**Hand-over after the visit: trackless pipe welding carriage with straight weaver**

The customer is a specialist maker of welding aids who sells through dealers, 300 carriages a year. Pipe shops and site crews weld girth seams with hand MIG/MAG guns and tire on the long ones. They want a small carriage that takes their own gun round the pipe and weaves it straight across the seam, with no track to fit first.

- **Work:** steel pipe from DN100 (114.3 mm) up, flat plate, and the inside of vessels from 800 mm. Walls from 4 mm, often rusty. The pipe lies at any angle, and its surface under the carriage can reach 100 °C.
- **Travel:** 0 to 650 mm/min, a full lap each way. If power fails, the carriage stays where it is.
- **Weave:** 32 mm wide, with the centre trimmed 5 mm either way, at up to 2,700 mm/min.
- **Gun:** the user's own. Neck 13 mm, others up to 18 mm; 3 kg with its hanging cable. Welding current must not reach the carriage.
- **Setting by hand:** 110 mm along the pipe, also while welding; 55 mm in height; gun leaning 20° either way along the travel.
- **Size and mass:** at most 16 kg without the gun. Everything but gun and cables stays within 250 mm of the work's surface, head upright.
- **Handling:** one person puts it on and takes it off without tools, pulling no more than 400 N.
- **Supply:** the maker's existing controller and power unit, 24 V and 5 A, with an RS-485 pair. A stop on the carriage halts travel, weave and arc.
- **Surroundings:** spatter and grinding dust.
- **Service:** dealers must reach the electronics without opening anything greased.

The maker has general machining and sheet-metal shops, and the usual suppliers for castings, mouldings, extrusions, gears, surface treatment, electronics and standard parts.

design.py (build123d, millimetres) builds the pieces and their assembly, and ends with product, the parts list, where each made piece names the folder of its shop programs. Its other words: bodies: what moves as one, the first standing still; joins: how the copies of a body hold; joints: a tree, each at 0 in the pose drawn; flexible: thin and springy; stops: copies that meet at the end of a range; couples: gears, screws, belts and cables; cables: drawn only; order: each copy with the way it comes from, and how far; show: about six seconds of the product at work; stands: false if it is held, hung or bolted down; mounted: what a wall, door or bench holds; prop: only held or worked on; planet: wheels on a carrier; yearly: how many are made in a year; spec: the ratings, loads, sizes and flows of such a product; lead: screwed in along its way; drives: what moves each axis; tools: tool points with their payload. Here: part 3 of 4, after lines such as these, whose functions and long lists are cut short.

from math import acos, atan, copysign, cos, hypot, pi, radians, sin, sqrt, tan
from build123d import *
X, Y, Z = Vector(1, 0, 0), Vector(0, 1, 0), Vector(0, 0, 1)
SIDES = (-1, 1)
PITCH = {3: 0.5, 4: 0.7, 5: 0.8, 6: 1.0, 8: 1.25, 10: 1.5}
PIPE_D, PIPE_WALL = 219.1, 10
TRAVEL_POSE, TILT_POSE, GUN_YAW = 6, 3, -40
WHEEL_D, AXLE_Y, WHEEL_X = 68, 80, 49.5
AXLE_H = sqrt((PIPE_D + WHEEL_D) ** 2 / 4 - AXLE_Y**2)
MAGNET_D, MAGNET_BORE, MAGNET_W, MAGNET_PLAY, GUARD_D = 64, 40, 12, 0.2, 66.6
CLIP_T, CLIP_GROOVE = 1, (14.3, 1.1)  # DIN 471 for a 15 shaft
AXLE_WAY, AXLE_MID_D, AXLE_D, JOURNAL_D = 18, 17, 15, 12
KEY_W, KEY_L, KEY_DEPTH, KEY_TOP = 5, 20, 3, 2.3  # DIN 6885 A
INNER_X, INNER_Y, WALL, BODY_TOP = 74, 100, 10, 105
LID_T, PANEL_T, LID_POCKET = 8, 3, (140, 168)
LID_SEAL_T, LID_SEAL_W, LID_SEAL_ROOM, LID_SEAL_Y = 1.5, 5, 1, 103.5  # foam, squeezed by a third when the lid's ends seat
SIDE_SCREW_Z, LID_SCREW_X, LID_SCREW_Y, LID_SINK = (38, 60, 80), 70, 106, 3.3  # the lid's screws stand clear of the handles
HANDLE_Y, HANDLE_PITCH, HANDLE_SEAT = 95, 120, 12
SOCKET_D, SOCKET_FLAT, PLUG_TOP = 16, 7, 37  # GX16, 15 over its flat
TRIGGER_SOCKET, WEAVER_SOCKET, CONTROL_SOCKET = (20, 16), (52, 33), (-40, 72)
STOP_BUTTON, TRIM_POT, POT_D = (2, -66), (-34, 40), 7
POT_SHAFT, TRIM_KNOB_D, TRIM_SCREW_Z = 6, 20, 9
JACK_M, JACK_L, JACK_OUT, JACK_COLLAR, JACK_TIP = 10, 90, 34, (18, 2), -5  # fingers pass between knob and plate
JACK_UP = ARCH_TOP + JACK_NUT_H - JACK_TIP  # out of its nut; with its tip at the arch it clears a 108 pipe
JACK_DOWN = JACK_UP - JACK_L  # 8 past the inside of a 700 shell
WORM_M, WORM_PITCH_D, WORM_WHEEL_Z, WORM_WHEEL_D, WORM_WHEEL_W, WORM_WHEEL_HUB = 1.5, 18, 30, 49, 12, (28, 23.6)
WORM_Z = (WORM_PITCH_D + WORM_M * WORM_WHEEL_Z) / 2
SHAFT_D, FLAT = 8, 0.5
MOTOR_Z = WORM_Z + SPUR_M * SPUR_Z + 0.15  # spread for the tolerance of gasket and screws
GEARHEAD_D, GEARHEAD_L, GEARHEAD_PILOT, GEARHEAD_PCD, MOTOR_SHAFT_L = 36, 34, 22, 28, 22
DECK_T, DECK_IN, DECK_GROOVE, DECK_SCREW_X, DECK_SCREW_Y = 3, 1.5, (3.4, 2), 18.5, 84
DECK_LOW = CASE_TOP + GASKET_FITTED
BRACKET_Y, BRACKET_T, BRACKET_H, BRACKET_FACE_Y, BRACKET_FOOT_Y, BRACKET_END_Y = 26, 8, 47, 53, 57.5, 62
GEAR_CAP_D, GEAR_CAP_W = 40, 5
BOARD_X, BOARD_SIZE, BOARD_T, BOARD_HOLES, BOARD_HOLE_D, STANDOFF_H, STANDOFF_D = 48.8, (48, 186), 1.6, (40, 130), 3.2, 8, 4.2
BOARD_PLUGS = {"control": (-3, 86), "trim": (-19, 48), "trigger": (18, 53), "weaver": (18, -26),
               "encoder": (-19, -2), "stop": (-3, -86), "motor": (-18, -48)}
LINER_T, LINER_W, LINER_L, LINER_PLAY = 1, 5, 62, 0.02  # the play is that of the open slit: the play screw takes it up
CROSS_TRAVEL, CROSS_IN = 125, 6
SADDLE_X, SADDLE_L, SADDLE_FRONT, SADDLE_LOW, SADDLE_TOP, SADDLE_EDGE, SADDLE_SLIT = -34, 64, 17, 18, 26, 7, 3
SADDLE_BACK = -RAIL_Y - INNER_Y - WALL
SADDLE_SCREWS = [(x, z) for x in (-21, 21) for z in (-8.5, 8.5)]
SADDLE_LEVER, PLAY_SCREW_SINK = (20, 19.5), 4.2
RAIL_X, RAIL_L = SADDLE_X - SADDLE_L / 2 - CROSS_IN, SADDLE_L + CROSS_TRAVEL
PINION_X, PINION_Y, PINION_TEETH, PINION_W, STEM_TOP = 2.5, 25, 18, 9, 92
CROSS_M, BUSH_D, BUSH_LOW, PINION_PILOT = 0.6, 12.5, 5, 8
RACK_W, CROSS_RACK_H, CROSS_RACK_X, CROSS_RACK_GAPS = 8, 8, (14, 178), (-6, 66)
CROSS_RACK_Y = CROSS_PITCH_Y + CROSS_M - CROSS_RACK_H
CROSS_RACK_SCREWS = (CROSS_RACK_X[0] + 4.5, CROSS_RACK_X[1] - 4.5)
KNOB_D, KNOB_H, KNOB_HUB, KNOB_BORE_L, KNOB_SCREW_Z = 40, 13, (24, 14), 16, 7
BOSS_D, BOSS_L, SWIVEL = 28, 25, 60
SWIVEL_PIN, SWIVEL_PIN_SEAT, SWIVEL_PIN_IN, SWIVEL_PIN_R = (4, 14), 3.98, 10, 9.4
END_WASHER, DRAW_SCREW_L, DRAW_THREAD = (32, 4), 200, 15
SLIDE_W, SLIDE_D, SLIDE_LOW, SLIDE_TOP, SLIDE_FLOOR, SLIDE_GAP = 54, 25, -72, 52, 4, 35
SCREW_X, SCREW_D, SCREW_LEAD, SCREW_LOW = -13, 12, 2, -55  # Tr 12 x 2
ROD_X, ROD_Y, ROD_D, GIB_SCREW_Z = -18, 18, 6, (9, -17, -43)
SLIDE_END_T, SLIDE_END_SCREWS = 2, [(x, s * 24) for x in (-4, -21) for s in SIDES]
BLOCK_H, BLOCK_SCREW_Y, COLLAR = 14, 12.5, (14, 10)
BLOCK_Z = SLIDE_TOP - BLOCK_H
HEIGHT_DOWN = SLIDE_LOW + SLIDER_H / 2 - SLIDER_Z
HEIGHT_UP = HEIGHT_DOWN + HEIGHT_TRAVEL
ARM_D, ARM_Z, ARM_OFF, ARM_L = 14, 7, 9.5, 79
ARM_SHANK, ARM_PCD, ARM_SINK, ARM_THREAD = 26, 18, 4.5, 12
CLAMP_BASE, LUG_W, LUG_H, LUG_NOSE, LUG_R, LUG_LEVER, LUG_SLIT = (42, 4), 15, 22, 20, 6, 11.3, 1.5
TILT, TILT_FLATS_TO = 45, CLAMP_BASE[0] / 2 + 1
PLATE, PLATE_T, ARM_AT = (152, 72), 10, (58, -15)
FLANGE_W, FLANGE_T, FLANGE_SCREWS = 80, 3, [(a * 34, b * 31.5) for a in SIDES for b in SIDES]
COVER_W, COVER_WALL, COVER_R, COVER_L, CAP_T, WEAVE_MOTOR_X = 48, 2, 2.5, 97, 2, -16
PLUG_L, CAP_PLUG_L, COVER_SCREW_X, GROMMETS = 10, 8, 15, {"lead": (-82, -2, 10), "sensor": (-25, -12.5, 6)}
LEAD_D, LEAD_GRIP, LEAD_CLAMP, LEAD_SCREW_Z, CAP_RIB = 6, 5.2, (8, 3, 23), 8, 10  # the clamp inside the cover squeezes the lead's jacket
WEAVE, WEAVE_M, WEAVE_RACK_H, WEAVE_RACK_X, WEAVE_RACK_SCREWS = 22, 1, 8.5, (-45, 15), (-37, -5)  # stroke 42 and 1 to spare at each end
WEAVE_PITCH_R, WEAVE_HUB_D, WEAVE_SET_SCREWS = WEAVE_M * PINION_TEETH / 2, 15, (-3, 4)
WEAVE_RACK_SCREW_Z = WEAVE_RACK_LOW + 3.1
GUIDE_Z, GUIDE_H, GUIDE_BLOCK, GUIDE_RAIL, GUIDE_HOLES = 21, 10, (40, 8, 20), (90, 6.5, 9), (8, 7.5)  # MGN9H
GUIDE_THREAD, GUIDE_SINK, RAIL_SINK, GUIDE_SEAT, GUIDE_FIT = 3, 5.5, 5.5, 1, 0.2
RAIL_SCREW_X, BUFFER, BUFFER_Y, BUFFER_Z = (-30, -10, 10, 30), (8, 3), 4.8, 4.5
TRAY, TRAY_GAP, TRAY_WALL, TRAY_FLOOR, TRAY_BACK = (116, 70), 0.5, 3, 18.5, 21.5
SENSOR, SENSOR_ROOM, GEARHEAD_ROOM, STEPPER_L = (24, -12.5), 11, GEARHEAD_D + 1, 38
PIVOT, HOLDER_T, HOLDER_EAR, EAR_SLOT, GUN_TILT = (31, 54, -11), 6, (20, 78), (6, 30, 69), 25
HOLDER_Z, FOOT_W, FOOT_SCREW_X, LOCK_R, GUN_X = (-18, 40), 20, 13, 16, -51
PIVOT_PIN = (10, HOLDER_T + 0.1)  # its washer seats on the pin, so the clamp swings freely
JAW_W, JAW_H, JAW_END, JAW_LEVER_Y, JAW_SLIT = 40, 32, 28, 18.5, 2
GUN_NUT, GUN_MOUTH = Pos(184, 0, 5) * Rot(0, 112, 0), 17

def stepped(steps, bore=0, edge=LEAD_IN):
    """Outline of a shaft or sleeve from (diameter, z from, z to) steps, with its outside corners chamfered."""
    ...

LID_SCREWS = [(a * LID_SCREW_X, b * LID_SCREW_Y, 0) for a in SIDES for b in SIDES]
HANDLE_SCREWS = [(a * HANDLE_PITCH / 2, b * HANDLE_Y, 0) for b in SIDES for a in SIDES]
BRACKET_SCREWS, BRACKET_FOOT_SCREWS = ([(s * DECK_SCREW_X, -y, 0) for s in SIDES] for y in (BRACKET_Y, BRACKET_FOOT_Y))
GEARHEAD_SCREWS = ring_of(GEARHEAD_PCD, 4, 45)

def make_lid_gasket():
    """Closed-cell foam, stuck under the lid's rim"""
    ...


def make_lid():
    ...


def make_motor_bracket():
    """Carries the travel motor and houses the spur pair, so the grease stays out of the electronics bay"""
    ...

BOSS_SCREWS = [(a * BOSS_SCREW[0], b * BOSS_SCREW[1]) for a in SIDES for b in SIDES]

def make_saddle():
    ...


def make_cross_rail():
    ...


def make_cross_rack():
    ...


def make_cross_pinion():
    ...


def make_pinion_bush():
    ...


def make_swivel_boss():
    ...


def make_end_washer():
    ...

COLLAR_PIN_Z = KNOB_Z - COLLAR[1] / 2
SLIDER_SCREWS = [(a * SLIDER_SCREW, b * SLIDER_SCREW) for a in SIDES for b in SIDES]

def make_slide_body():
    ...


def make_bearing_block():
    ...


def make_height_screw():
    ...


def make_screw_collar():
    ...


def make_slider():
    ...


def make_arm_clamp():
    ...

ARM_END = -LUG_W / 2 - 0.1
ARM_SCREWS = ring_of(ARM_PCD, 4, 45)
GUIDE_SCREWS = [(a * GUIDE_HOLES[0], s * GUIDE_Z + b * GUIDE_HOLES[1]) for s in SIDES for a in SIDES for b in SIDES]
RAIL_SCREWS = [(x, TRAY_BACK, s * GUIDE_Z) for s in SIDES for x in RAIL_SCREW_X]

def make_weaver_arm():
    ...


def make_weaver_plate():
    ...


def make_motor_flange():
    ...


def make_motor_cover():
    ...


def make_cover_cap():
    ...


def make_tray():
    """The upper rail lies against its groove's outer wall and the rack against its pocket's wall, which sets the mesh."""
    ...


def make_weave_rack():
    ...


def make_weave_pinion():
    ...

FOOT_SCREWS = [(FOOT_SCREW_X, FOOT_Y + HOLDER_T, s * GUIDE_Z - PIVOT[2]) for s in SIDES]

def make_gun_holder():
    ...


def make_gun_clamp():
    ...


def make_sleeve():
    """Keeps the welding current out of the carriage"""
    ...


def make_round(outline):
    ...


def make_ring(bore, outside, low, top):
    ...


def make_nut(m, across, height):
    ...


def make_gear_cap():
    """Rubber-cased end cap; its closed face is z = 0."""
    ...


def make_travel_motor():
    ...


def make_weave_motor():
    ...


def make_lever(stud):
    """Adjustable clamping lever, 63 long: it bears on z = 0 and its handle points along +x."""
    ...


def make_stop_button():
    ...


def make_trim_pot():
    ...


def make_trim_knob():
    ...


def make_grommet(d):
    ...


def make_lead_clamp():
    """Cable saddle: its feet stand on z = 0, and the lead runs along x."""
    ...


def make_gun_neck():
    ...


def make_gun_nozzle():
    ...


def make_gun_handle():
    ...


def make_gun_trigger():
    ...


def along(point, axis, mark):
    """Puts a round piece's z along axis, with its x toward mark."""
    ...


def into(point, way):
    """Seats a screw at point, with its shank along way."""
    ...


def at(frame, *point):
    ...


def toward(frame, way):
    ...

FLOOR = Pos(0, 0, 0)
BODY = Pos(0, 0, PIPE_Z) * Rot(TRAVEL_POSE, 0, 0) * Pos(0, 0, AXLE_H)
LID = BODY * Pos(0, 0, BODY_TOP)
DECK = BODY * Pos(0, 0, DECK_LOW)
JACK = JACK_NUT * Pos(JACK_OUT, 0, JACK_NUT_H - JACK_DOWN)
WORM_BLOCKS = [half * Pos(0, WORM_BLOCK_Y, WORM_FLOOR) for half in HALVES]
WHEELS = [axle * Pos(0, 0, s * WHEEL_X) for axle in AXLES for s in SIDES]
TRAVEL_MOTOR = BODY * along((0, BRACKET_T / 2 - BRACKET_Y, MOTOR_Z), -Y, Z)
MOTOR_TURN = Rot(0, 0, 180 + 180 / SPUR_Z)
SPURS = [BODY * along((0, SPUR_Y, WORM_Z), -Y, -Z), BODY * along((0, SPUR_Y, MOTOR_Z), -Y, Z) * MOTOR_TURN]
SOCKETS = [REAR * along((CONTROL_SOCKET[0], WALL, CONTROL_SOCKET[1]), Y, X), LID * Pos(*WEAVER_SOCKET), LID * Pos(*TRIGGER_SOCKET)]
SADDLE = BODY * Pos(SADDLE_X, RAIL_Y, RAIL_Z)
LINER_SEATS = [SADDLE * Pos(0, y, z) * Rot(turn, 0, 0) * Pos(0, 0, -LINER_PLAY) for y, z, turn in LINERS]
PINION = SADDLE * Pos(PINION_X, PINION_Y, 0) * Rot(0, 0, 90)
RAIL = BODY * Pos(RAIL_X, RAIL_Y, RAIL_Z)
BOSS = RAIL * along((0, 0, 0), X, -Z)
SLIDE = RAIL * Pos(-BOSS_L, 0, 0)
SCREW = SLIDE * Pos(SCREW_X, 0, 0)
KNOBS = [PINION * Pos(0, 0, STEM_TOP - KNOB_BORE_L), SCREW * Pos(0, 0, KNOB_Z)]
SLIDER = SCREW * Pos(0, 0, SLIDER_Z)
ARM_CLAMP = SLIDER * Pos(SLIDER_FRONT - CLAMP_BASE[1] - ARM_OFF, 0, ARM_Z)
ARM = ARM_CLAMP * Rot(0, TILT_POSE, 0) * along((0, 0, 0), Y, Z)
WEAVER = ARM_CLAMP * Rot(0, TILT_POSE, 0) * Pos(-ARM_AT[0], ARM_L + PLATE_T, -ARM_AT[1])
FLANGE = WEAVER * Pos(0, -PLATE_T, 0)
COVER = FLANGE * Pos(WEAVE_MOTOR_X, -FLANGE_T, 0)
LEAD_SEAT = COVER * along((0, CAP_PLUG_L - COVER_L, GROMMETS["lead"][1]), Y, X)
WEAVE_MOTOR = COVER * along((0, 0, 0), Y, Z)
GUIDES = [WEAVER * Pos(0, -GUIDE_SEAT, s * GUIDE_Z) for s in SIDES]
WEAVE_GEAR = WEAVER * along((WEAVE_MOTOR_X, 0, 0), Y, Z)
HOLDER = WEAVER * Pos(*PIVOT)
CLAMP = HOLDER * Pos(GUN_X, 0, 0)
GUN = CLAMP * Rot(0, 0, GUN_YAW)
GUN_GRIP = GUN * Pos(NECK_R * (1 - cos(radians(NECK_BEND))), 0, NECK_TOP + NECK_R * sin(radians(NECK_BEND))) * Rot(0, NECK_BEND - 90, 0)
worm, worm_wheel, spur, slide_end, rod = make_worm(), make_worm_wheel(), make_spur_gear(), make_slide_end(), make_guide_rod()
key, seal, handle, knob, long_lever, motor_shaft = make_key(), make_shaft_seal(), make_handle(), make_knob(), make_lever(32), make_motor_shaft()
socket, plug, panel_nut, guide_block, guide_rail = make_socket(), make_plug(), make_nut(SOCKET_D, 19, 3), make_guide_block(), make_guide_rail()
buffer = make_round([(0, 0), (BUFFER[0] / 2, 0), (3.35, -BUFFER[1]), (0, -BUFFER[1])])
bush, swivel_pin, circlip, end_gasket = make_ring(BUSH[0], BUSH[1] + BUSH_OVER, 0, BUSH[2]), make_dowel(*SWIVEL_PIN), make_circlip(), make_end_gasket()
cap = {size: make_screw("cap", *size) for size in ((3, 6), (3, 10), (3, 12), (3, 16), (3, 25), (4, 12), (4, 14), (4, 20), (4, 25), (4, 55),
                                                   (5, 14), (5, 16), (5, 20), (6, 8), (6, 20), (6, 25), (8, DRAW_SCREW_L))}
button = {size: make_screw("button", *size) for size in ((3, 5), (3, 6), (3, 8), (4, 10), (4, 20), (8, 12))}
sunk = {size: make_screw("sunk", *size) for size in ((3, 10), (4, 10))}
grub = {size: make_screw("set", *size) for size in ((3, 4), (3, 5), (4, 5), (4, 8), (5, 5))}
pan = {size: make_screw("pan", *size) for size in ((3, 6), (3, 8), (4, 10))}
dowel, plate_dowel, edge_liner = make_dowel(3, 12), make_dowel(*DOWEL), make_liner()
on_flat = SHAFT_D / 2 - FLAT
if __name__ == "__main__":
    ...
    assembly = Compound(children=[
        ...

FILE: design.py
        DECK * make_motor_bracket(),  # Motor bracket-1
        *[DECK * Pos(x, y, BRACKET_H) * cap[4, 55] for x, y, _ in BRACKET_SCREWS],  # Bracket screw
        *[DECK * Pos(x, y, DECK_T) * button[4, 10] for x, y, _ in BRACKET_FOOT_SCREWS],  # Bracket foot screw
        BODY * along((0, -BRACKET_FACE_Y, MOTOR_Z), -Y, Z) * make_gear_cap(),  # Gear cap-1
        TRAVEL_MOTOR * make_travel_motor(),  # Travel motor-1
        TRAVEL_MOTOR * MOTOR_TURN * motor_shaft,  # Travel motor shaft-1
        *[TRAVEL_MOTOR * Pos(x, y, BRACKET_T) * cap[3, 12] for x, y in GEARHEAD_SCREWS],  # Travel motor screw
        LID * make_lid(),  # Lid-1
        LID * Pos(0, 0, LID_SEAL_ROOM - LID_T - LID_SEAL_T) * make_lid_gasket(),  # Lid gasket-1
        *[LID * Pos(x, y, -LID_SINK) * cap[3, 12] for x, y, _ in LID_SCREWS],  # Lid screw
        *[LID * Pos(0, s * HANDLE_Y, 0) * handle for s in SIDES],  # Handle
        *[LID * Pos(x, y, HANDLE_SEAT) * cap[6, 20] for x, y, _ in HANDLE_SCREWS],  # Handle screw
        SOCKETS[0] * socket,  # Control socket-1
        SOCKETS[1] * socket,  # Weaver socket-1
        SOCKETS[2] * socket,  # Trigger socket-1
        SOCKETS[0] * plug,  # Control plug-1
        SOCKETS[1] * plug,  # Weaver plug-1
        SOCKETS[2] * plug,  # Trigger plug-1
        LID * Pos(*STOP_BUTTON) * make_stop_button(),  # Stop button-1
        *[place * Pos(0, 0, -PANEL_T - 3) * panel_nut for place in (*SOCKETS, LID * Pos(*STOP_BUTTON))],  # Panel nut
        LID * Pos(*TRIM_POT) * make_trim_pot(),  # Trim pot-1
        LID * Pos(*TRIM_POT) * make_nut(POT_D, 10, 2),  # Pot nut-1
        LID * Pos(*TRIM_POT) * make_trim_knob(),  # Trim knob-1
        LID * Pos(*TRIM_POT) * into((POT_SHAFT / 2 + 5, 0, TRIM_SCREW_Z), -X) * grub[3, 5],  # Trim set screw-1
        SADDLE * make_saddle(),  # Saddle-1
        *[place * edge_liner for place in LINER_SEATS],  # Edge liner
        SADDLE * into((-SADDLE_LEVER[0], PLAY_SCREW_SINK - SADDLE_FRONT, SADDLE_LEVER[1]), Y) * cap[4, 25],  # Play screw-1
        *[SADDLE * into((x, SADDLE_BACK + WALL, z), -Y) * cap[5, 20] for x, z in SADDLE_SCREWS],  # Saddle screw
        SADDLE * along((SADDLE_LEVER[0], -SADDLE_FRONT, SADDLE_LEVER[1]), -Y, X) * long_lever,  # Rail lever-1
        PINION * make_cross_pinion(),  # Cross pinion-1
        PINION * make_pinion_bush(),  # Pinion bush-1
        *[place * knob for place in KNOBS],  # Knob
        *[place * into((on_flat + 8, 0, KNOB_SCREW_Z), -X) * grub[4, 8] for place in KNOBS],  # Knob set screw
        RAIL * make_cross_rail(),  # Cross rail-1
        RAIL * Pos(0, CROSS_RACK_Y, 0) * make_cross_rack(),  # Cross rack-1
        *[RAIL * into((x, CROSS_RACK_Y + CROSS_RACK_H - 3, 0), -Y) * cap[3, 12] for x in CROSS_RACK_SCREWS],  # Cross rack screw
        BOSS * make_swivel_boss(),  # Swivel boss-1
        *[BOSS * Pos(0, s * SWIVEL_PIN_R, -SWIVEL_PIN_IN) * swivel_pin for s in SIDES],  # Swivel pin
        BOSS * Pos(0, 0, RAIL_L) * make_end_washer(),  # End washer-1
        BOSS * Pos(0, 0, RAIL_L + END_WASHER[1]) * cap[8, DRAW_SCREW_L],  # Draw screw-1
        SLIDE * make_slide_body(),  # Slide body-1
        *[SLIDE * into((-SLIDE_FLOOR, y, z), X) * sunk[4, 10] for y, z in BOSS_SCREWS],  # Boss screw
        *[SLIDE * Pos(ROD_X, s * ROD_Y, SLIDE_LOW) * rod for s in SIDES],  # Guide rod
        *[SLIDE * into((ROD_X, -ROD_Y - ROD_D / 2 - 5, z), Y) * grub[4, 5] for z in GIB_SCREW_Z],  # Gib screw
        *[SLIDE * Pos(0, 0, z) * slide_end for z in (SLIDE_LOW - SLIDE_END_T, SLIDE_TOP)],  # Slide end
        *[SLIDE * into((x, y, z), way) * button[3, 8] for z, way in ((SLIDE_LOW - SLIDE_END_T, Z), (SLIDE_TOP + SLIDE_END_T, -Z)) for x, y in SLIDE_END_SCREWS],  # Slide end screw
        SCREW * Pos(0, 0, BLOCK_Z) * make_bearing_block(),  # Bearing block-1
        SCREW * Pos(0, 0, BLOCK_Z) * bush,  # Screw bush-1
        *[SCREW * Pos(0, s * BLOCK_SCREW_Y, SLIDE_TOP + SLIDE_END_T) * button[3, 8] for s in SIDES],  # Block screw
        SCREW * make_height_screw(),  # Height screw-1
        SCREW * Pos(0, 0, SLIDE_TOP + SLIDE_END_T) * make_screw_collar(),  # Screw collar-1
        SCREW * along((-6, 0, COLLAR_PIN_Z), X, Z) * dowel,  # Collar pin-1
        SLIDER * make_slider(),  # Slider-1
        ARM_CLAMP * make_arm_clamp(),  # Arm clamp-1
        *[ARM_CLAMP * into((ARM_OFF, y, z - ARM_Z), X) * sunk[3, 10] for y, z in SLIDER_SCREWS],  # Arm clamp screw

        ARM_CLAMP * Pos(-LUG_LEVER, 0, LUG_H / 2) * Rot(0, 0, -108) * make_lever(20),  # Arm lever-1
        ARM * make_weaver_arm(),  # Weaver arm-1
        ARM * Pos(0, 0, ARM_END - 1.6) * make_ring(8.4, 16, 0, 1.6),  # Arm washer-1
        ARM * into((0, 0, ARM_END - 1.6), Z) * button[8, 12],  # Arm end screw-1
        *[ARM * into((x, y, ARM_L + PLATE_T - ARM_SINK), -Z) * cap[4, 14] for x, y in ARM_SCREWS],  # Arm screw
        WEAVER * make_weaver_plate(),  # Weaver plate-1
        *[place * guide_block for place in GUIDES],  # Guide block
        *[WEAVER * into((x, GUIDE_SINK - PLATE_T, z), Y) * cap[3, 6] for x, z in GUIDE_SCREWS],  # Guide screw
        WEAVER * along((SENSOR[0], TRAY_FLOOR - RACK_W - 1, SENSOR[1]), Y, X) * make_round(stepped([(5, -30, 0)])),  # Home sensor-1
        WEAVER * along((SENSOR[0], -PLATE_T, SENSOR[1]), -Y, X) * make_nut(5, 8, 2.5),  # Sensor nut-1
        FLANGE * make_motor_flange(),  # Motor flange-1
        *[FLANGE * into((x, -FLANGE_T, z), Y) * pan[4, 10] for x, z in FLANGE_SCREWS],  # Flange screw
        WEAVE_MOTOR * make_weave_motor(),  # Weave motor-1
        WEAVE_MOTOR * motor_shaft,  # Weave motor shaft-1
        *[WEAVE_MOTOR * Pos(x, y, FLANGE_T) * button[3, 8] for x, y in GEARHEAD_SCREWS],  # Weave motor screw
        WEAVE_GEAR * make_weave_pinion(),  # Weave pinion-1
        *[WEAVE_GEAR * into((on_flat + 4, 0, z), -X) * grub[3, 4] for z in WEAVE_SET_SCREWS],  # Pinion set screw
        COVER * make_motor_cover(),  # Motor cover-1
        COVER * Pos(0, -COVER_L, 0) * make_cover_cap(),  # Cover cap-1
        *[COVER * into((s * COVER_SCREW_X, y, -COVER_W / 2), Z) * button[3, 6] for y in (-PLUG_L / 2, PLUG_L / 2 - COVER_L) for s in SIDES],  # Cover screw
        COVER * along((COVER_W / 2, *GROMMETS["lead"][:2]), X, Z) * make_grommet(GROMMETS["lead"][2]),  # Lead grommet-1
        COVER * along((COVER_W / 2, *GROMMETS["sensor"][:2]), X, Z) * make_grommet(GROMMETS["sensor"][2]),  # Sensor grommet-1
        LEAD_SEAT * make_lead_clamp(),  # Lead clamp-1
        *[LEAD_SEAT * Pos(0, s * LEAD_SCREW_Z, LEAD_CLAMP[1]) * pan[3, 8] for s in SIDES],  # Lead clamp screw
        WEAVER * make_tray(),  # Tray-1
        *[place * guide_rail for place in GUIDES],  # Guide rail
        *[WEAVER * into((x, y - RAIL_SINK, z), -Y) * cap[4, 12] for x, y, z in RAIL_SCREWS],  # Rail screw
        *[WEAVER * along((a * (TRAY[0] / 2 - TRAY_WALL), BUFFER_Y, s * BUFFER_Z), a * X, Z) * buffer for a in SIDES for s in SIDES],  # Buffer
        WEAVER * Pos(0, TRAY_FLOOR, 0) * make_weave_rack(),  # Weave rack-1
        *[WEAVER * into((x, TRAY_BACK, WEAVE_RACK_SCREW_Z), -Y) * cap[3, 10] for x in WEAVE_RACK_SCREWS],  # Weave rack screw
        HOLDER * make_gun_holder(),  # Gun holder-1
        *[HOLDER * into(p, -Y) * cap[5, 14] for p in FOOT_SCREWS],  # Holder screw
        CLAMP * make_gun_clamp(),  # Gun clamp-1
        HOLDER * along((PIVOT_PIN[1], 0, 0), X, Z) * make_ring(6.4, 18, 0, 1.6),  # Pivot washer-1
        HOLDER * into((PIVOT_PIN[1] + 1.6, 0, 0), -X) * cap[6, 20],  # Pivot screw-1
        HOLDER * along((HOLDER_T, -LOCK_R, 0), X, Z) * make_ring(5.3, 10, 0, 1),  # Lock washer-1
        HOLDER * into((HOLDER_T + 1, -LOCK_R, 0), -X) * cap[5, 16],  # Lock screw-1
        CLAMP * along((-JAW_W / 2, JAW_LEVER_Y, 0), -X, Z) * long_lever,  # Gun lever-1
        CLAMP * make_sleeve(),  # Sleeve-1
        GUN * make_gun_neck(),  # Gun neck-1
        GUN * make_gun_nozzle(),  # Gun nozzle-1
        GUN_GRIP * make_gun_handle(),  # Gun handle-1
        GUN_GRIP * make_gun_trigger(),  # Gun trigger-1
    ])

# ---------------------------------------------------------------- product

ALU, BLACK, CLEAR_ALU, STEEL = "aluminium 6061-T6", "#1c1d21 anodised aluminium", "aluminium", "free-cutting steel 11SMnPb30"
PLASTIC, RUBBER = "#17171a plastic", "black rubber"


def made(name, material, finish, **more):
    return {name: {"folder": name.lower().replace(" ", "_"), "material": material, "finish": finish, **more}}


def thread(male, d, pitch, start, end):
    return {"male": male, "d": d, "pitch": pitch, "from": list(start), "to": list(end)}


def of(name, first=1, last=None):
    """The copies of a piece, from first to last."""
    return [f"{name}-{k}" for k in range(first, (last or first) + 1)]


def one(*names):
    return [f"{name}-1" for name in names]


def joint(name, kind, on, moves, frame, point, axis, **more):
    return {"name": name, "type": kind, "on": on, "moves": moves, "at": at(frame, *point), "axis": toward(frame, axis), **more}


def put(copies, way=None, travel=40, frame=BODY):
    copies = [copies] if isinstance(copies, str) else copies
    return {"put": copies, "from": toward(frame, way), "travel": travel} if way else {"put": copies}


def put_by(copy, frame, *moves):
    """A way in that has several straight moves, listed from the place outward."""
    return {"put": [copy], "path": [toward(frame, move) for move in moves]}


def group(name, *steps):
    return {"group": name, "steps": list(steps)}


def run(body, frame, *points):
    """Points of a cable on one body; a fourth item is its direction there."""
    return [[body, at(frame, *p[:3]), *([toward(frame, p[3])] if len(p) > 3 else [])] for p in points]


def cable(d, *runs):
    return {"d": d, "finish": RUBBER, "through": [point for points in runs for point in points]}


def on_board(plug, rise):
    x, y = BOARD_PLUGS[plug]
    return BOARD_X + x, y, DECK_LOW + STANDOFF_H + BOARD_T + rise


def wheel_group(k):
    frame = WHEELS[k - 1]
    return group(f"wheel {k}", put(of("Wheel hub", k)), put(of("Ring magnet", k), Z, 40, frame), put(of("Guard ring", k), Z, 40, frame),
                 put(of("Pole ring", 2 * k - 1), -Z, 30, frame), put(of("Pole screw", 6 * k - 5, 6 * k - 3), -Z, 30, frame),
                 put(of("Pole ring", 2 * k), Z, 30, frame), put(of("Pole screw", 6 * k - 2, 6 * k), Z, 30, frame))


def axle_body(k):
    wheels = (2 * k - 1, 2 * k)
    return (of("Axle", k) + of("Worm wheel", k) + of("Key", 3 * k - 2, 3 * k) + of("Wheel hub", *wheels) + of("Ring magnet", *wheels) + of("Guard ring", *wheels)
            + of("Wheel circlip", *wheels) + of("Pole ring", 4 * k - 3, 4 * k) + of("Pole screw", 12 * k - 11, 12 * k) + of("Axle bearing inner", k) + of("Axle bearing inner", k + 2))


def bearing(name, k):
    return of(f"{name} inner", k) + of(f"{name} outer", k)


FASTENERS = {
    "ISO4762 M3x6": ("Guide screw",), "ISO4762 M3x10": ("Weave rack screw",),
    "ISO4762 M3x12": ("Travel motor screw", "Lid screw", "Guard screw", "Cross rack screw"), "ISO4762 M3x25": ("Worm block screw",),
    "ISO4762 M4x12": ("Rail screw",), "ISO4762 M4x14": ("Arm screw", "End screw"), "ISO4762 M4x20": ("Case screw",), "ISO4762 M4x25": ("Play screw",),
    "ISO4762 M4x55": ("Bracket screw",), "ISO4762 M5x14": ("Holder screw",), "ISO4762 M5x16": ("Lock screw",), "ISO4762 M5x20": ("Saddle screw",),
    "ISO4762 M6x8": ("Oil plug",), "ISO4762 M6x20": ("Handle screw", "Pivot screw"), "ISO4762 M6x25": ("Jack nut screw",), f"ISO4762 M8x{DRAW_SCREW_L}": ("Draw screw",),
    "ISO7380 M3x5": ("Guard top screw",), "ISO7380 M3x6": ("Cover screw",),
    "ISO7380 M3x8": ("Slide end screw", "Block screw", "Weave motor screw"), "ISO7380 M4x10": ("Deck screw", "Bracket foot screw"),
    "ISO7380 M4x20": ("Side screw",), "ISO7380 M8x12": ("Arm end screw",), "ISO10642 M3x10": ("Arm clamp screw",), "ISO10642 M4x10": ("Boss screw",),
    "ISO7045 M3x6": ("Board screw",), "ISO7045 M3x8": ("Lead clamp screw",), "ISO7045 M4x10": ("Flange screw",),
    "ISO4026 M3x4": ("Pinion set screw",), "ISO4026 M3x5": ("Trim set screw",), "ISO4026 M5x5": ("Gear set screw",),
    "ISO4026 M4x5": ("Gib screw",), "ISO4026 M4x8": ("Knob set screw",),
    "ISO2338 3x12": ("Case dowel", "Worm pin", "Collar pin"), "ISO2338 4x12": ("End dowel", "Side dowel"), "ISO7089 M5": ("Lock washer",), "ISO7089 M8": ("Arm washer",),
    "ISO4035 M5x0.5": ("Sensor nut",), f"STANDOFF M3x{STANDOFF_H}": ("Standoff",), f"FOOT {BUFFER[0]}x{BUFFER[1]}": ("Buffer",)}
SCREW_FINISH = {**dict.fromkeys(("Oil plug", "Guard screw", "Guard top screw", "End screw", "Handle screw", "Lid screw", "Side screw", "Gib screw", "Cover screw",
                                 "Play screw"), "blackened steel"),
                **dict.fromkeys(("Arm clamp screw", "Arm end screw", "Slide end screw", "Block screw"), "zinc steel")}
GEARHEAD_THREADS = [thread(False, 3, 0.5, (x, y, 0), (x, y, -6)) for x, y in GEARHEAD_SCREWS]
TRAVEL_UNIT = "DC gear motor 24 V 25 W 3000 rpm, 36 mm planetary gearbox 27:1, Hall encoder"
WEAVE_UNIT = "stepper gear motor NEMA 17, 1.2 A 0.35 N m, 36 mm planetary gearbox 14:1, leads out of the rear face"
GUN_UNIT, GUIDE_UNIT, PIPE_UNIT = "hand MIG/MAG gun 200 A, air-cooled", f"miniature ball guide MGN9H, {GUIDE_RAIL[0]} rail tapped M4 from below", "steel pipe DN200, 219.1 x 10"
PINS = {"Control": 4, "Weaver": 7, "Trigger": 2}
OFF_THE_PIPE = {"cross": CROSS_TRAVEL - CROSS_IN}  # the gun is past the pipe's end; over the pipe, the work limits how far it goes down
# The first two points of the gun cable, the trigger lead and the weaver lead move with the head
GUN_CABLE = [(-39, -147, 274), (-25, -162, 249), (-11, -192, 164), (-8, -207, 89), (-7, -222, 0)]
GUN_CABLE_END = [(-8, -240, 70), (10, -275, 14), (60, -310, 8)]
TRIGGER_LEAD = [(-58, -166, 266), (-58, -177, 227), (-66, -184, 136), (-70, -185, 95), (-73, -188, 70), (-64, -189, 58),
                (-52, -192, 68), (-42, -188, 93), (-19, -165, 123), (13, -112, 158), (30, -60, 175), (31, -14, 180), (23, 11, 167)]
WEAVER_LEAD = [(-162, -166, 72), (-148, -180, 56), (-86, -198, -10), (-53, -204, -37), (-23, -206, -49), (16, -208, -40),
               (50, -190, 3), (60, -165, 86), (62, -115, 140), (68, -55, 168), (65, -3, 177), (55, 27, 165)]
CONTROL_CABLE = [(-46, 174, 95), (-54, 162, 120), (-72, 132, 133), (-95, 85, 141), (-105, 48, 143), (-104, 8, 138), (-100, -35, 131),
                 (-90, -105, 121), (-66, -136, 107), (-55, -168, 89), (-36, -174, 52), (-14, -182, -2), (7, -192, -58)]
CONTROL_CABLE_END = [(22, -205, 70), (40, -235, 10), (85, -270, 4)]
# The weaver lead's jacket ends just behind its clamp; from there its cores run slack to the stepper and the sensor
JACKET_END = (-LEAD_CLAMP[0] / 2 - 1, CAP_PLUG_L - COVER_L + LEAD_GRIP / 2, GROMMETS["lead"][1])
CLAMPED_LEAD = [(*JACKET_END, X), (LEAD_CLAMP[0] / 2, *JACKET_END[1:], X), (13, -84.2, JACKET_END[2], X.rotate(Axis.Z, 27)),
                *((COVER_W / 2 + x, *GROMMETS["lead"][:2], X) for x in (-COVER_WALL, 3))]
SENSOR_LEAD = [(SENSOR[0] - WEAVE_MOTOR_X, -7.5, SENSOR[1], -Y), (37, -20, SENSOR[1]), (COVER_W / 2 + 2, *GROMMETS["sensor"][:2], -X),
               (COVER_W / 2 - 3, *GROMMETS["sensor"][:2], -X), (19.5, -29, -18), (20.2, -36, -20.2, -Y), (20.2, -72, -20.2, -Y), (12, -80, -20, -X),
               (-7, -83, -20, -X), (-16, -85, -11, Z), (*JACKET_END, X)]
STEPPER_CORES = [(*JACKET_END, -X), (-18, -85, 8, Z), (-9, -83, 17, X), (0, -81, 10, -Z), (0, -GEARHEAD_L - STEPPER_L, 1, Y)]
# Diameter and way of each lead inside the chassis, from its socket, switch or motor to its plug on the board.
# The lid's four leads lie in service loops, 220 long or more: they are plugged in with the lid held 150 up
INNER_LEADS = {"control": (4, (CONTROL_SOCKET[0], INNER_Y - 2, CONTROL_SOCKET[1], -Y), (-30, 84, 79), (0, 80, 90), (31, 84, 87)),
               "motor": (3, (GEARHEAD_D / 2, 63, MOTOR_Z, X), (27, 51, 76), (28.5, -30, 80)),
               "encoder": (3, (15, 79, MOTOR_Z, X), (35, 68, 80), (35, 14, 81)),
               "stop": (3, (*STOP_BUTTON, BODY_TOP - 28, -Z), (-9, -67, 63), (-34, -62, 60), (-56, -52, 60), (-65, -70, 61), (-48, -86, 63), (0, -86, 68), (32, -85, 82)),
               "trim": (2.5, (TRIM_POT[0] + 8.5, TRIM_POT[1], BODY_TOP - 9, X), (-14, 28, 95), (-14, -11, 95), (-5, -21, 95), (4, -11, 95), (4, 58, 95), (15, 70, 94),
                        (28, 60, 88)),
               "weaver": (4, (*WEAVER_SOCKET, BODY_TOP - 12, -Z), (48, 18, 80), (42, -20, 80), (41, -74, 85), (54, -88, 88), (67, -74, 87), (67, -41, 85)),
               "trigger": (2.5, (*TRIGGER_SOCKET, BODY_TOP - 12, -Z), (27, 8, 86), (35, -12, 91), (36, -46, 94), (50, -58, 94), (64, -46, 94), (66, 10, 92), (67, 42, 85))}
LAP = round(360 * PIPE_D / WHEEL_D)  # degrees of the wheels; the cables allow one lap each way

product = {
    "name": "Magnetic-wheel pipe welding carriage with straight weaver",
    "yearly": 300,
    "pieces": {
        **{name: spec for piece in (
            *(made(name, ALU, BLACK) for name in ("Side plate", "Jack plate", "Front plate", "Rear plate", "Case half", "Lid", "Motor flange", "Cover cap")),
            *(made(name, ALU, CLEAR_ALU) for name in ("Motor bracket", "Worm block", "Wheel hub", "Saddle", "Swivel boss", "Bearing block", "Arm clamp",
                                                      "Tray", "Gun holder", "Gun clamp")),
            made("Weaver arm", "aluminium 7075-T6", CLEAR_ALU), made("Cross pinion", "alloy steel 42CrMo4", "chrome"),
            made("Weaver plate", ALU, CLEAR_ALU, threads=[thread(False, 5, 0.5, (SENSOR[0], -PLATE_T, SENSOR[1]), (SENSOR[0], 0, SENSOR[1]))]),
            *(made(name, "aluminium 6063-T6", CLEAR_ALU) for name in ("Cross rail", "Slide body")),
            made("Motor cover", "aluminium 6063-T6", BLACK), made("Deck", "aluminium 5052-H32", CLEAR_ALU),
            *(made(name, "steel C45", "steel") for name in ("Worm shaft", "Rear worm shaft", "Spur gear", "Weave pinion", "Weave rack")),
            made("Cross rack", "steel C45", "blackened steel"),
            made("Height screw", STEEL, "blackened steel"),
            *(made(name, "stainless steel 303", "stainless steel") for name in ("Axle", "Screw collar", "End washer")),
            *(made(name, "phosphor bronze", "bronze") for name in ("Pinion bush", "Slider", "Coupler")),
            made("Jack nut", "brass C360", "brass"), *(made(name, "rubber NBR", RUBBER) for name in ("Gasket", "End gasket")), made("Lid gasket", "foam", RUBBER),
            made("Pole ring", STEEL, "#4a4643 steel"), made("Guard ring", "brass C360", "#403d3b steel"), made("Slide end", "stainless steel 304", "stainless steel"),
            made("Guide rod", "hardened shaft steel", "steel"), made("Board", "FR4", "green plastic"),
            made("Sleeve", "bakelite", "#6b4423 plastic"),
        ) for name, spec in piece.items()},
        **{name: {"bought": size, **({"finish": SCREW_FINISH[name]} if name in SCREW_FINISH else {})} for size, names in FASTENERS.items() for name in names},
        "Pivot washer": {"bought": "large washer ISO 7093 M6, 6.4x18x1.6", "material": "mild steel S235", "finish": "zinc steel", "grams": 2.8},
        "Key": {"bought": f"parallel key DIN 6885 A 5x5x{KEY_L}", "material": "steel C45", "finish": "steel", "grams": 3.7},
        # The worms and their wheels are catalogue sets for centres of 31.5 and 10 N m, ordered with these bores
        "Worm": {"bought": "worm m1.5, one start, right hand, case-hardened and ground, bore 8 with pin hole", "material": "case-hardening steel 16MnCr5",
                 "finish": "steel", "grams": 42},
        "Worm wheel": {"bought": "throated worm wheel m1.5, 30 teeth, CuSn12, bore 17 with keyway", "material": "phosphor bronze", "finish": "bronze", "grams": 185},
        **{f"Axle bearing {ring}": {"bought": "sealed ball bearing 6001-2RS, 12x28x8", "material": "bearing steel 100Cr6", "finish": "steel", "grams": grams}
           for ring, grams in (("inner", 7), ("outer", 15))},
        "Gear cap": {"bought": f"sealing end cap {GEAR_CAP_D}x{GEAR_CAP_W} NBR, steel-cored", "material": "rubber NBR", "finish": RUBBER, "grams": 8},
        "Edge liner": {"bought": f"PTFE-bronze bearing strip, steel-backed, {LINER_T} x {LINER_W} x {LINER_L}", "material": "sintered bronze",
                       "finish": "#55534e steel", "grams": 2.2},
        "Wheel circlip": {"bought": f"circlip DIN 471 {AXLE_D}x{CLIP_T}, stainless", "material": "stainless spring steel 301", "finish": "stainless steel",
                          "grams": 0.7, "flexible": True},
        "Jack screw": {"bought": f"flat lobed knob screw {KNOB_D}, M{JACK_M}x{JACK_L}, stainless, with brass tip", "material": "stainless steel 304",
                       "finish": PLASTIC, "grams": 70, "threads": [thread(True, JACK_M, PITCH[JACK_M], (0, 0, 0), (0, 0, 2 - JACK_L))]},
        "Shaft seal": {"bought": "radial shaft seal 17x25x4 NBR", "material": "rubber NBR", "finish": RUBBER, "grams": 3},
        "Ring magnet": {"bought": f"ring magnet Sm2Co17 {MAGNET_D}x{MAGNET_BORE}x{MAGNET_W}, axial, 300 C", "material": "samarium cobalt", "finish": "steel", "grams": 198},
        "Pole screw": {"bought": "ISO4762 M3x16", "material": "stainless steel 316", "finish": "stainless steel"},  # A4: it carries no flux past the pipe
        "Swivel pin": {"bought": "hardened dowel pin ISO 8734 4x14", "material": "bearing steel 100Cr6", "finish": "steel", "grams": 1.4},
        **{name: {"bought": "sintered bronze bush ISO 2795 8x12x12", "material": "sintered bronze", "finish": "bronze", "grams": 5} for name in ("Screw bush", "Worm bush", "Block bush")},
        **{f"Thrust bearing {ring}": {"bought": "thrust ball bearing F8-16M, 8x16x5", "material": "bearing steel 100Cr6", "finish": "steel", "grams": 2}
           for ring in ("inner", "outer")},  # the shaft's washer and the housing's
        "Travel motor": {"bought": TRAVEL_UNIT, "finish": "steel", "grams": 480, "threads": GEARHEAD_THREADS},
        "Travel motor shaft": {"bought": TRAVEL_UNIT, "finish": "steel", "grams": 12},
        "Weave motor": {"bought": WEAVE_UNIT, "finish": "blackened steel", "grams": 470, "threads": GEARHEAD_THREADS},
        "Weave motor shaft": {"bought": WEAVE_UNIT, "finish": "steel", "grams": 12},
        "Guide block": {"bought": GUIDE_UNIT, "material": "bearing steel 100Cr6", "finish": "steel", "grams": 26,
                        "threads": [thread(False, 3, 0.5, (a * GUIDE_HOLES[0], 0, b * GUIDE_HOLES[1]), (a * GUIDE_HOLES[0], GUIDE_THREAD, b * GUIDE_HOLES[1])) for a in SIDES for b in SIDES]},
        "Guide rail": {"bought": GUIDE_UNIT, "material": "bearing steel 100Cr6", "finish": "steel", "grams": 30,
                       "threads": [thread(False, 4, 0.7, (x, GUIDE_H, 0), (x, GUIDE_H - GUIDE_RAIL[1], 0)) for x in RAIL_SCREW_X]},
        "Home sensor": {"bought": "inductive sensor M5x0.5, 1.5 mm, NPN 5 to 30 V 10 mA", "finish": "stainless steel", "grams": 6, "threads": [thread(True, 5, 0.5, (0, 0, 0), (0, 0, -30))]},
        "Handle": {"bought": "bridge handle 120, PA6-GF30", "material": "PA6-GF30", "finish": PLASTIC, "grams": 38},
        "Knob": {"bought": "lobed knob 40, bore 8, with brass insert", "material": "bakelite", "finish": PLASTIC, "grams": 35,
                 "threads": [thread(False, 4, 0.7, (KNOB_HUB[0] / 2, 0, KNOB_SCREW_Z), (SHAFT_D / 2, 0, KNOB_SCREW_Z))]},
        **{f"{name} lever": {"bought": f"adjustable clamping lever 63, M6x{stud}", "material": "zinc", "finish": "#131316 paint", "grams": 70,
                             "threads": [thread(True, 6, 1, (0, 0, 0), (0, 0, -stud))]} for name, stud in (("Rail", 32), ("Arm", 20), ("Gun", 32))},
        **{f"{name} socket": {"bought": f"panel socket GX16 with a flat, {pins} pins, 5 A", "finish": "chrome", "grams": 9,
                              "threads": [thread(True, 16, 1, (0, 0, 0), (0, 0, -8)), thread(True, 16, 1, (0, 0, 2), (0, 0, 8))]} for name, pins in PINS.items()},
        **{f"{name} plug": {"bought": f"cable plug GX16, {pins} pins, 5 A, with cord clamp", "finish": "blackened steel", "grams": 16,
                            "threads": [thread(False, 16, 1, (0, 0, 2.5), (0, 0, 8))]} for name, pins in PINS.items()},
        "Panel nut": {"bought": "panel nut M16x1, 19 across", "material": "brass C360", "finish": "chrome", "grams": 3, "threads": [thread(False, 16, 1, (0, 0, 0), (0, 0, 3))]},
        "Stop button": {"bought": "latching stop button 16 mm, normally closed, 24 V 5 A", "finish": "#2a1214 plastic", "grams": 18, "threads": [thread(True, 16, 1, (0, 0, 0), (0, 0, -10))]},
        "Trim pot": {"bought": "potentiometer 16 mm, 10k linear", "finish": "steel", "grams": 7, "threads": [thread(True, POT_D, 0.75, (0, 0, -PANEL_T), (0, 0, 4))]},
        "Pot nut": {"bought": "panel nut M7x0.75", "material": "brass C360", "finish": "chrome", "grams": 1, "threads": [thread(False, POT_D, 0.75, (0, 0, 0), (0, 0, 2))]},
        "Trim knob": {"bought": "knob 20, bore 6, with brass insert", "material": "bakelite", "finish": PLASTIC, "grams": 7,
                      "threads": [thread(False, 3, 0.5, (TRIM_KNOB_D / 2, 0, TRIM_SCREW_Z), (POT_SHAFT / 2, 0, TRIM_SCREW_Z))]},
        "Lead clamp": {"bought": f"two-screw cable clamp for a {LEAD_D} cable, M3 holes {2 * LEAD_SCREW_Z} apart", "material": "PA6", "finish": PLASTIC, "grams": 0.7},
        "Lead grommet": {"bought": "grommet for a 10 hole", "material": "rubber CR", "finish": RUBBER, "grams": 1},
        "Sensor grommet": {"bought": "grommet for a 6 hole", "material": "rubber CR", "finish": RUBBER, "grams": 0.3},
        "Gun neck": {"bought": GUN_UNIT, "material": "brass C360", "finish": "#18181b paint", "grams": 150, "prop": True},
        "Gun handle": {"bought": GUN_UNIT, "material": "PA6-GF30", "finish": "#261c1a plastic", "grams": 320, "prop": True},
        "Gun trigger": {"bought": GUN_UNIT, "material": "PA6-GF30", "finish": "#2e1c1b plastic", "grams": 5, "prop": True},
        "Gun nozzle": {"bought": "push-on gas nozzle 18 for a 200 A gun", "material": "copper", "finish": "chrome", "grams": 40, "prop": True},
        "Pipe": {"bought": PIPE_UNIT, "material": "mild steel S235", "finish": "#6e3b28 paint"},
        "Pipe end": {"bought": PIPE_UNIT, "material": "mild steel S235", "finish": "#5b5560 steel"},
    },
    "bodies": {
        "pipe": one("Pipe", "Pipe end"),
        "carriage": (one("Front plate", "Rear plate", "Side plate", "Jack plate", "Jack nut", "Gasket", "Deck", "Board", "Motor bracket", "Gear cap", "Travel motor", "Lid",
                         "Lid gasket", "Stop button", "Trim pot", "Pot nut", "Trim knob", "Trim set screw", "Saddle", "Play screw", "Rail lever", "Pinion bush",
                         *(f"{name} {part}" for name in PINS for part in ("socket", "plug")))
                     + [copy for name, count in (("Case half", 2), ("Shaft seal", 4), ("Case dowel", 2), ("Case screw", 4), ("Worm bush", 2), ("Thrust bearing outer", 2), ("Oil plug", 2),
                                                 ("Worm block", 2), ("Block bush", 2), ("Worm block screw", 4), ("End dowel", 4), ("Side dowel", 4), ("Jack nut screw", 2),
                                                 ("Guard screw", 4), ("Axle bearing outer", 4), ("Side screw", 12), ("Deck screw", 8), ("Standoff", 4), ("Board screw", 4),
                                                 ("Bracket screw", 2), ("Bracket foot screw", 2), ("Travel motor screw", 4), ("Lid screw", 4), ("Handle", 2), ("Handle screw", 4),
                                                 ("Panel nut", 4), ("Saddle screw", 4), ("Edge liner", 4), ("End gasket", 2), ("End screw", 4), ("Guard top screw", 4))
                        for copy in of(name, 1, count)]),
        "jack": one("Jack screw"),
        "front axle": axle_body(1),
        "rear axle": axle_body(2),
        "worm shaft": (one("Worm shaft", "Coupler", "Rear worm shaft", "Spur gear", "Gear set screw")
                       + of("Worm", 1, 2) + of("Worm pin", 1, 2) + of("Thrust bearing inner", 1, 2)),
        "travel motor shaft": one("Travel motor shaft") + of("Spur gear", 2) + of("Gear set screw", 2),
        "cross knob": one("Cross pinion", "Knob", "Knob set screw"),
        "rail": one("Cross rail", "Cross rack") + of("Cross rack screw", 1, 2),
        "slide": (one("Swivel boss", "End washer", "Draw screw", "Slide body", "Bearing block", "Screw bush") + of("Swivel pin", 1, 2)
                  + of("Boss screw", 1, 4) + of("Guide rod", 1, 2) + of("Gib screw", 1, 3) + of("Slide end", 1, 2) + of("Slide end screw", 1, 8) + of("Block screw", 1, 2)),
        "height knob": one("Height screw", "Screw collar", "Collar pin") + of("Knob", 2) + of("Knob set screw", 2),
        "slider": one("Slider", "Arm clamp", "Arm lever") + of("Arm clamp screw", 1, 4),
        "weaver": (one("Weaver arm", "Arm washer", "Arm end screw", "Weaver plate", "Home sensor", "Sensor nut", "Motor flange", "Weave motor",
                       "Motor cover", "Cover cap", "Lead grommet", "Sensor grommet", "Lead clamp") + of("Lead clamp screw", 1, 2)
                   + of("Arm screw", 1, 4) + of("Guide block", 1, 2) + of("Guide screw", 1, 8) + of("Flange screw", 1, 4) + of("Weave motor screw", 1, 4) + of("Cover screw", 1, 4)),
        "weave pinion": one("Weave motor shaft", "Weave pinion") + of("Pinion set screw", 1, 2),
        "tray": (one("Tray", "Weave rack", "Gun holder") + of("Guide rail", 1, 2) + of("Rail screw", 1, 8) + of("Buffer", 1, 4)
                 + of("Weave rack screw", 1, 2) + of("Holder screw", 1, 2)),
        "gun": one("Gun clamp", "Pivot washer", "Pivot screw", "Lock washer", "Lock screw", "Gun lever", "Sleeve", "Gun neck", "Gun nozzle", "Gun handle", "Gun trigger"),
    },
    "joins": [
        # Most seals and dowels are drawn at their seat's nominal size; the oversize is the bought part's or the bore's
        *([f"Shaft seal-{k + 1}", f"Case half-{k // 2 + 1}", "press"] for k in range(4)),
        *([f"Case dowel-{k}", "Case half-1", "press"] for k in (1, 2)),
        *([f"Axle bearing inner-{k + 1}", f"Axle-{k % 2 + 1}", "press"] for k in range(4)),
        ["Worm bush-1", "Front plate-1", "press"], ["Worm bush-2", "Rear plate-1", "press"],
        *([f"Block bush-{k}", f"Worm block-{k}", "press"] for k in (1, 2)),
        *([f"End dowel-{k}", f"Case half-{half}", "press"] for k, half in enumerate((2, 1, 1, 2), 1)),
        *([f"Side dowel-{k + 1}", ("Front plate-1", "Rear plate-1")[k // 2], "press"] for k in range(4)),
        ["End gasket-1", "Front plate-1", "glue"], ["End gasket-2", "Rear plate-1", "glue"], ["Lid gasket-1", "Lid-1", "glue"],
        *([f"Wheel circlip-{k + 1}", f"Axle-{k // 2 + 1}", "snap"] for k in range(4)),
        ["Gear cap-1", "Motor bracket-1", "press"],
        *([liner, "Saddle-1", "glue"] for liner in of("Edge liner", 1, 4)),
        ["Worm pin-1", "Worm shaft-1", "press"], ["Worm pin-2", "Rear worm shaft-1", "press"],
        *([f"Ring magnet-{k}", f"Pole ring-{2 * k}", "glue"] for k in range(1, 5)),
        *([f"Guard ring-{k}", f"Ring magnet-{k}", "glue"] for k in range(1, 5)),
        *([f"Gib screw-{k}", "Slide body-1", "glue"] for k in range(1, 4)), ["Play screw-1", "Saddle-1", "glue"],
        *([f"Gear set screw-{k}", f"Spur gear-{k}", "glue"] for k in (1, 2)),
        *([f"Pinion set screw-{k}", "Weave pinion-1", "glue"] for k in (1, 2)),
        *([f"Weave rack screw-{k}", "Weave rack-1", "glue"] for k in (1, 2)),
        *([f"Pole screw-{k + 1}", f"Wheel hub-{k // 6 + 1}", "glue"] for k in range(24)),
        ["Arm end screw-1", "Weaver arm-1", "glue"], ["Pivot screw-1", "Gun clamp-1", "glue"],
        *([f"Standoff-{k}", "Deck-1", "press"] for k in range(1, 5)),  # self-clinching
        *([f"Buffer-{k}", "Tray-1", "glue"] for k in range(1, 5)),
        ["Pinion bush-1", "Saddle-1", "press"], *([f"Swivel pin-{k}", "Swivel boss-1", "press"] for k in (1, 2)),
        ["Screw bush-1", "Bearing block-1", "press"], ["Collar pin-1", "Height screw-1", "press"],
        ["Lead grommet-1", "Motor cover-1", "snap"], ["Sensor grommet-1", "Motor cover-1", "snap"],
        ["Sleeve-1", "Gun clamp-1", "clamp"], ["Gun neck-1", "Sleeve-1", "clamp"],
        ["Gun nozzle-1", "Gun neck-1", "press"],  # pushed on over the gun's own spring
        ["Pipe end-1", "Pipe-1", "weld"],  # tack welds
    ],
    "joints": [
        # There is no hinge at the pipe's axis, and weight doesn't keep the carriage on: four magnet wheels pull about 800 N each on a 10 wall
        joint("travel", "hinge", "pipe", "carriage", BODY, (0, 0, -AXLE_H), X, range=[-360, 360], lifts_off=True),
        # With the gun raised, the jack is screwed down on the work: 1,350 N at most, or 2.2 N m at its knob, lifts two wheels clear and tips the others onto
        # their rims, and the carriage comes off by a handle. It is set down on the jack too, and lowered without a snap.
        joint("jack", "screw", "carriage", "jack", JACK, (0, 0, -JACK_L), Z, pitch=PITCH[JACK_M],
              range=[360 * travel / PITCH[JACK_M] for travel in (JACK_DOWN, JACK_UP)], comes_out=True, holds_by=one("Jack screw", "Jack nut")),
        joint("front axle", "hinge", "carriage", "front axle", BODY, (0, -AXLE_Y, 0), X, range=[-LAP, LAP]),
        joint("rear axle", "hinge", "carriage", "rear axle", BODY, (0, AXLE_Y, 0), X),
        joint("worm shaft", "hinge", "carriage", "worm shaft", BODY, (0, 0, WORM_Z), Y),
        joint("travel motor shaft", "hinge", "carriage", "travel motor shaft", TRAVEL_MOTOR, (0, 0, 0), -Z),
        joint("cross", "slide", "carriage", "rail", SADDLE, (0, 0, 0), -X, range=[-CROSS_IN, CROSS_TRAVEL - CROSS_IN], holds_by=one("Edge liner", "Cross rail")),
        joint("cross knob", "hinge", "carriage", "cross knob", PINION, (0, 0, BUSH_LOW), Z),
        joint("swivel", "hinge", "rail", "slide", RAIL, (0, 0, 0), X, range=[-SWIVEL, SWIVEL], after=OFF_THE_PIPE, holds_by=one("Swivel boss", "Cross rail")),
        joint("height", "slide", "slide", "slider", SLIDER, (0, 0, 0), Z, range=[HEIGHT_DOWN, HEIGHT_UP], after=OFF_THE_PIPE,
              holds_by=one("Height screw", "Slider")),  # a lead angle of 3.3 degrees locks itself
        joint("height knob", "hinge", "slide", "height knob", SCREW, (0, 0, BLOCK_Z), Z),
        joint("tilt", "hinge", "slider", "weaver", ARM_CLAMP, (0, 0, 0), Y, range=[-TILT - TILT_POSE, TILT - TILT_POSE],
              after={**OFF_THE_PIPE, "height": HEIGHT_UP}, holds_by=one("Arm clamp", "Weaver arm")),
        joint("weave", "slide", "weaver", "tray", WEAVER, (0, GUIDE_H / 2, 0), X, range=[-WEAVE, WEAVE]),
        joint("weave pinion", "hinge", "weaver", "weave pinion", WEAVE_MOTOR, (0, 0, 0), Z),
        joint("gun angle", "hinge", "tray", "gun", HOLDER, (0, 0, 0), X, range=[-GUN_TILT, GUN_TILT], holds_by=one("Gun clamp", "Gun holder")),
    ],
    "stops": [
        {"joint": "cross", "at": -CROSS_IN, "between": one("Swivel boss", "Saddle")},
        {"joint": "cross", "at": CROSS_TRAVEL - CROSS_IN, "between": one("End washer", "Saddle")},
        *({"joint": "swivel", "at": s * SWIVEL, "between": one("Swivel pin", "Cross rail")} for s in SIDES),
        {"joint": "height", "at": HEIGHT_UP, "between": one("Slider", "Bearing block")},
        {"joint": "height", "at": HEIGHT_DOWN, "between": one("Slider", "Slide end")},
        *({"joint": "tilt", "at": s * TILT - TILT_POSE, "between": one("Weaver arm", "Arm clamp")} for s in SIDES),
        {"joint": "weave", "at": WEAVE, "between": ["Buffer-1", "Weaver plate-1"]},
        {"joint": "weave", "at": -WEAVE, "between": ["Buffer-3", "Weaver plate-1"]},
        *({"joint": "gun angle", "at": s * GUN_TILT, "between": one("Lock screw", "Gun holder")} for s in SIDES),
    ],
    "couples": [
        {"follows": "travel", "drive": "front axle", "friction": True, "planet": True, "ratio": WHEEL_D / PIPE_D, "between": one("Pipe", "Pole ring")},
        {"follows": "worm shaft", "drive": "front axle", "ratio": WORM_WHEEL_Z, "between": one("Worm", "Worm wheel")},
        {"follows": "rear axle", "drive": "worm shaft", "ratio": 1 / WORM_WHEEL_Z, "between": ["Worm wheel-2", "Worm-2"]},
        {"follows": "travel motor shaft", "drive": "worm shaft", "ratio": -1, "between": ["Spur gear-2", "Spur gear-1"]},
        {"follows": "cross knob", "drive": "cross", "ratio": -360 / (pi * CROSS_M * PINION_TEETH), "between": one("Cross pinion", "Cross rack")},
        {"follows": "height knob", "drive": "height", "ratio": -360 / SCREW_LEAD, "between": one("Height screw", "Slider")},
        {"follows": "weave pinion", "drive": "weave", "ratio": -360 / (pi * WEAVE_M * PINION_TEETH), "between": one("Weave pinion", "Weave rack")},
    ],
    # Travel: 0.08 N m x 810 x 0.3 efficiency gives 19 N m at the wheels, 62 about the pipe, and up to 790 mm/min.
    # Weave: 0.13 N m at 670 rpm x 14 x 0.8 on a 9 mm pitch radius gives 160 N at 2,700 mm/min.
    "drives": [
        # The torque is that of both axles together, and the brake is the two worms, which lock themselves
        {"joint": "front axle", "by": one("Travel motor", "Travel motor shaft"), "rated": 17, "peak": 34, "speed": 18.3, "brake": True},
        {"joint": "weave", "by": one("Weave motor", "Weave motor shaft"), "rated": 80, "peak": 160, "speed": 45},
    ],
    "tools": [{"on": "Gun clamp-1", "at": at(CLAMP, 0, 0, 0), "payload_kg": 3}],

    # Supply: 24 V 5 A from the separate power unit, with the controller's RS-485 pair, by the control cable to the board's J1 and a 5 A fuse.
    # 24 V after the stop button (J2, stop lead): travel motor, 1.6 A, 2.9 A peak, on the DRV8871 bridge (J3, motor lead);
    #   weave stepper, 1.2 A a phase, on the TMC2226 (J5, weaver lead); coil of the trigger relay, whose dry contact goes to the gun (J6, trigger lead);
    #   home sensor, 10 mA, behind a 0.1 A resettable fuse (J5, weaver and sensor leads).
    # 5 V 0.5 A from the R-78E: ATmega328P, MAX485, travel encoder (J4, encoder lead), trim pot (RV1, trim lead).
    # There is no brake to release. Welding current stays in the gun cable, and the board has no bond to the chassis.
    "cables": [
        cable(16, run("gun", GUN_GRIP * GUN_NUT, (0, 0, GUN_MOUTH, Z)), run("gun", BODY, *GUN_CABLE[:2]), run("carriage", BODY, *GUN_CABLE[2:]),
              run("pipe", FLOOR, *GUN_CABLE_END)),
        cable(5, run("gun", GUN_GRIP * GUN_NUT, (-3, -10.5, GUN_MOUTH, Z)), run("gun", BODY, *TRIGGER_LEAD[:2]), run("carriage", BODY, *TRIGGER_LEAD[2:]),
              run("carriage", SOCKETS[2], (0, 0, PLUG_TOP, -Z))),
        cable(LEAD_D, run("weaver", COVER, *CLAMPED_LEAD), run("weaver", BODY, *WEAVER_LEAD[:2]), run("carriage", BODY, *WEAVER_LEAD[2:]),
              run("carriage", SOCKETS[1], (0, 0, PLUG_TOP, -Z))),
        cable(8, run("carriage", SOCKETS[0], (0, 0, PLUG_TOP, Z)), run("carriage", BODY, *CONTROL_CABLE), run("pipe", FLOOR, *CONTROL_CABLE_END)),
        cable(2.5, run("weaver", COVER, *STEPPER_CORES)),
        cable(2.2, run("weaver", COVER, *SENSOR_LEAD)),
        *(cable(d, run("carriage", BODY, *way, (*on_board(plug, 16), -Z), (*on_board(plug, 0), -Z))) for plug, (d, *way) in INNER_LEADS.items()),
    ],
    "order": [
        group("pipe", put(one("Pipe")), put(one("Pipe end"), -X, 10)),
        *(wheel_group(k) for k in range(1, 5)),
        *(group(f"axle {k}", put(of("Axle", k)), put(of("Key", 3 * k - 1), Z, 10), put(of("Worm wheel", k), X, 100)) for k in (1, 2)),
        group("right half", put(of("Case half", 2)), put(of("Shaft seal", 3, 4), X, 10)),
        *(group(f"worm block {k}", put(of("Worm block", k)), put(of("Block bush", k), Y, 20, frame)) for k, frame in enumerate(WORM_BLOCKS, 1)),
        group("front worm", put(one("Worm shaft")), put(one("Spur gear"), Y, 50), put(one("Gear set screw"), -Z, 15), put("@worm block 1", -Y, 75),
              put(one("Worm"), -Y, 60), put(one("Worm pin"), Z, 20)),
        group("rear worm", put(one("Rear worm shaft")), put("@worm block 2", Y, 75), put(of("Worm", 2), Y, 60), put(of("Worm pin", 2), Z, 20)),
        group("saddle", put(one("Saddle")), *(put_by(liner, seat, 1.5 * Z, -70 * X) for liner, seat in zip(of("Edge liner", 1, 4), LINER_SEATS))),
        group("front", put(one("Front plate")), put(one("Worm bush"), Y, 25), put(bearing("Thrust bearing", 1), Y, 15), put(one("End gasket"), Y, 10),
              put(one("Side dowel"), X, 15), put(of("Side dowel", 2), -X, 15), put(of("Guard top screw", 1, 2), Z, 10),
              put("@saddle", -Y, 20), put(of("Saddle screw", 1, 4), Y, 25)),
        group("rear", put(one("Rear plate")), put(of("Worm bush", 2), -Y, 25), put(bearing("Thrust bearing", 2), -Y, 15), put(of("End gasket", 2), -Y, 10),
              put(of("Side dowel", 3), -X, 15), put(of("Side dowel", 4), X, 15), put(of("Guard top screw", 3, 4), Z, 10),
              put(one("Control socket"), Y, 20), put(one("Panel nut"), -Y, 20)),
        group("jack plate", put(one("Jack plate")), put(one("Jack nut"), X, 10), put(of("Jack nut screw", 1, 2), -X, 30)),
        group("deck", put(one("Deck")), put(of("Standoff", 1, 4), -Z, 15)),
        group("travel motor", put(one("Travel motor", "Travel motor shaft")), put(one("Motor bracket"), -Y, 30), put(of("Travel motor screw", 1, 4), -Y, 45),
              put(of("Spur gear", 2), -Y, 35), put(of("Gear set screw", 2), X, 25, SPURS[1]), put(one("Gear cap"), -Y, 15)),
        group("lid", put(one("Lid")), put(one("Lid gasket"), -Z, 10), put(one("Weaver socket", "Trigger socket", "Stop button"), Z, 35), put(of("Panel nut", 2, 4), -Z, 35),
              put(one("Trim pot"), -Z, 30), put(one("Pot nut"), Z, 20), put(one("Trim knob"), Z, 20), put(one("Trim set screw"), X, 12)),
        group("rail", put(one("Cross rail")), put(one("Cross rack"), Y, 10), put(of("Cross rack screw", 1, 2), Y, 12)),
        group("boss", put(one("Swivel boss")), put(of("Swivel pin", 1, 2), X, 15)),
        group("slide top", put(one("Bearing block")), put(one("Screw bush"), -Z, 25), put(of("Slide end", 2), Z, 10), put(of("Block screw", 1, 2), Z, 12)),
        group("slider", put(one("Slider")), {**put(one("Height screw"), Z, 90), "lead": SCREW_LEAD, "at": at(SCREW, 0, 0, 0)}),
        group("slide", put(one("Slide body")), put("@boss", X, 10), put(of("Boss screw", 1, 4), -X, 35),
              put(one("Slide end"), -Z, 10), put(of("Slide end screw", 1, 4), -Z, 12), put(of("Guide rod", 1, 2), Z, 130), put("@slider", Z, 115),
              put("@slide top", Z, 50), put(of("Slide end screw", 5, 8), Z, 12), put(of("Gib screw", 1, 3), -Y, 12), put(one("Screw collar"), Z, 30),
              put(one("Collar pin"), X, 20), put(of("Knob", 2), Z, 20), put(of("Knob set screw", 2), X, 20),
              put(one("Arm clamp"), -X, 10), put(of("Arm clamp screw", 1, 4), -X, 40)),
        group("tray", put(one("Tray")), put(one("Weave rack"), -Y, 25, WEAVER), put(of("Weave rack screw", 1, 2), Y, 15, WEAVER),
              put(of("Buffer", 1, 4), -Y, 15, WEAVER)),
        group("weave motor", put(one("Weave motor", "Weave motor shaft")), put(one("Motor flange"), Y, 40, WEAVER), put(of("Weave motor screw", 1, 4), Y, 25, WEAVER),
              put(one("Weave pinion"), Y, 25, WEAVER), put(of("Pinion set screw", 1, 2), Z, 12, WEAVER)),
        group("cover", put(one("Motor cover")), put(one("Lead grommet", "Sensor grommet"), X, 10, WEAVER)),
        group("cap", put(one("Cover cap")), put(one("Lead clamp"), Y, 10, WEAVER), put(of("Lead clamp screw", 1, 2), Y, 12, WEAVER)),
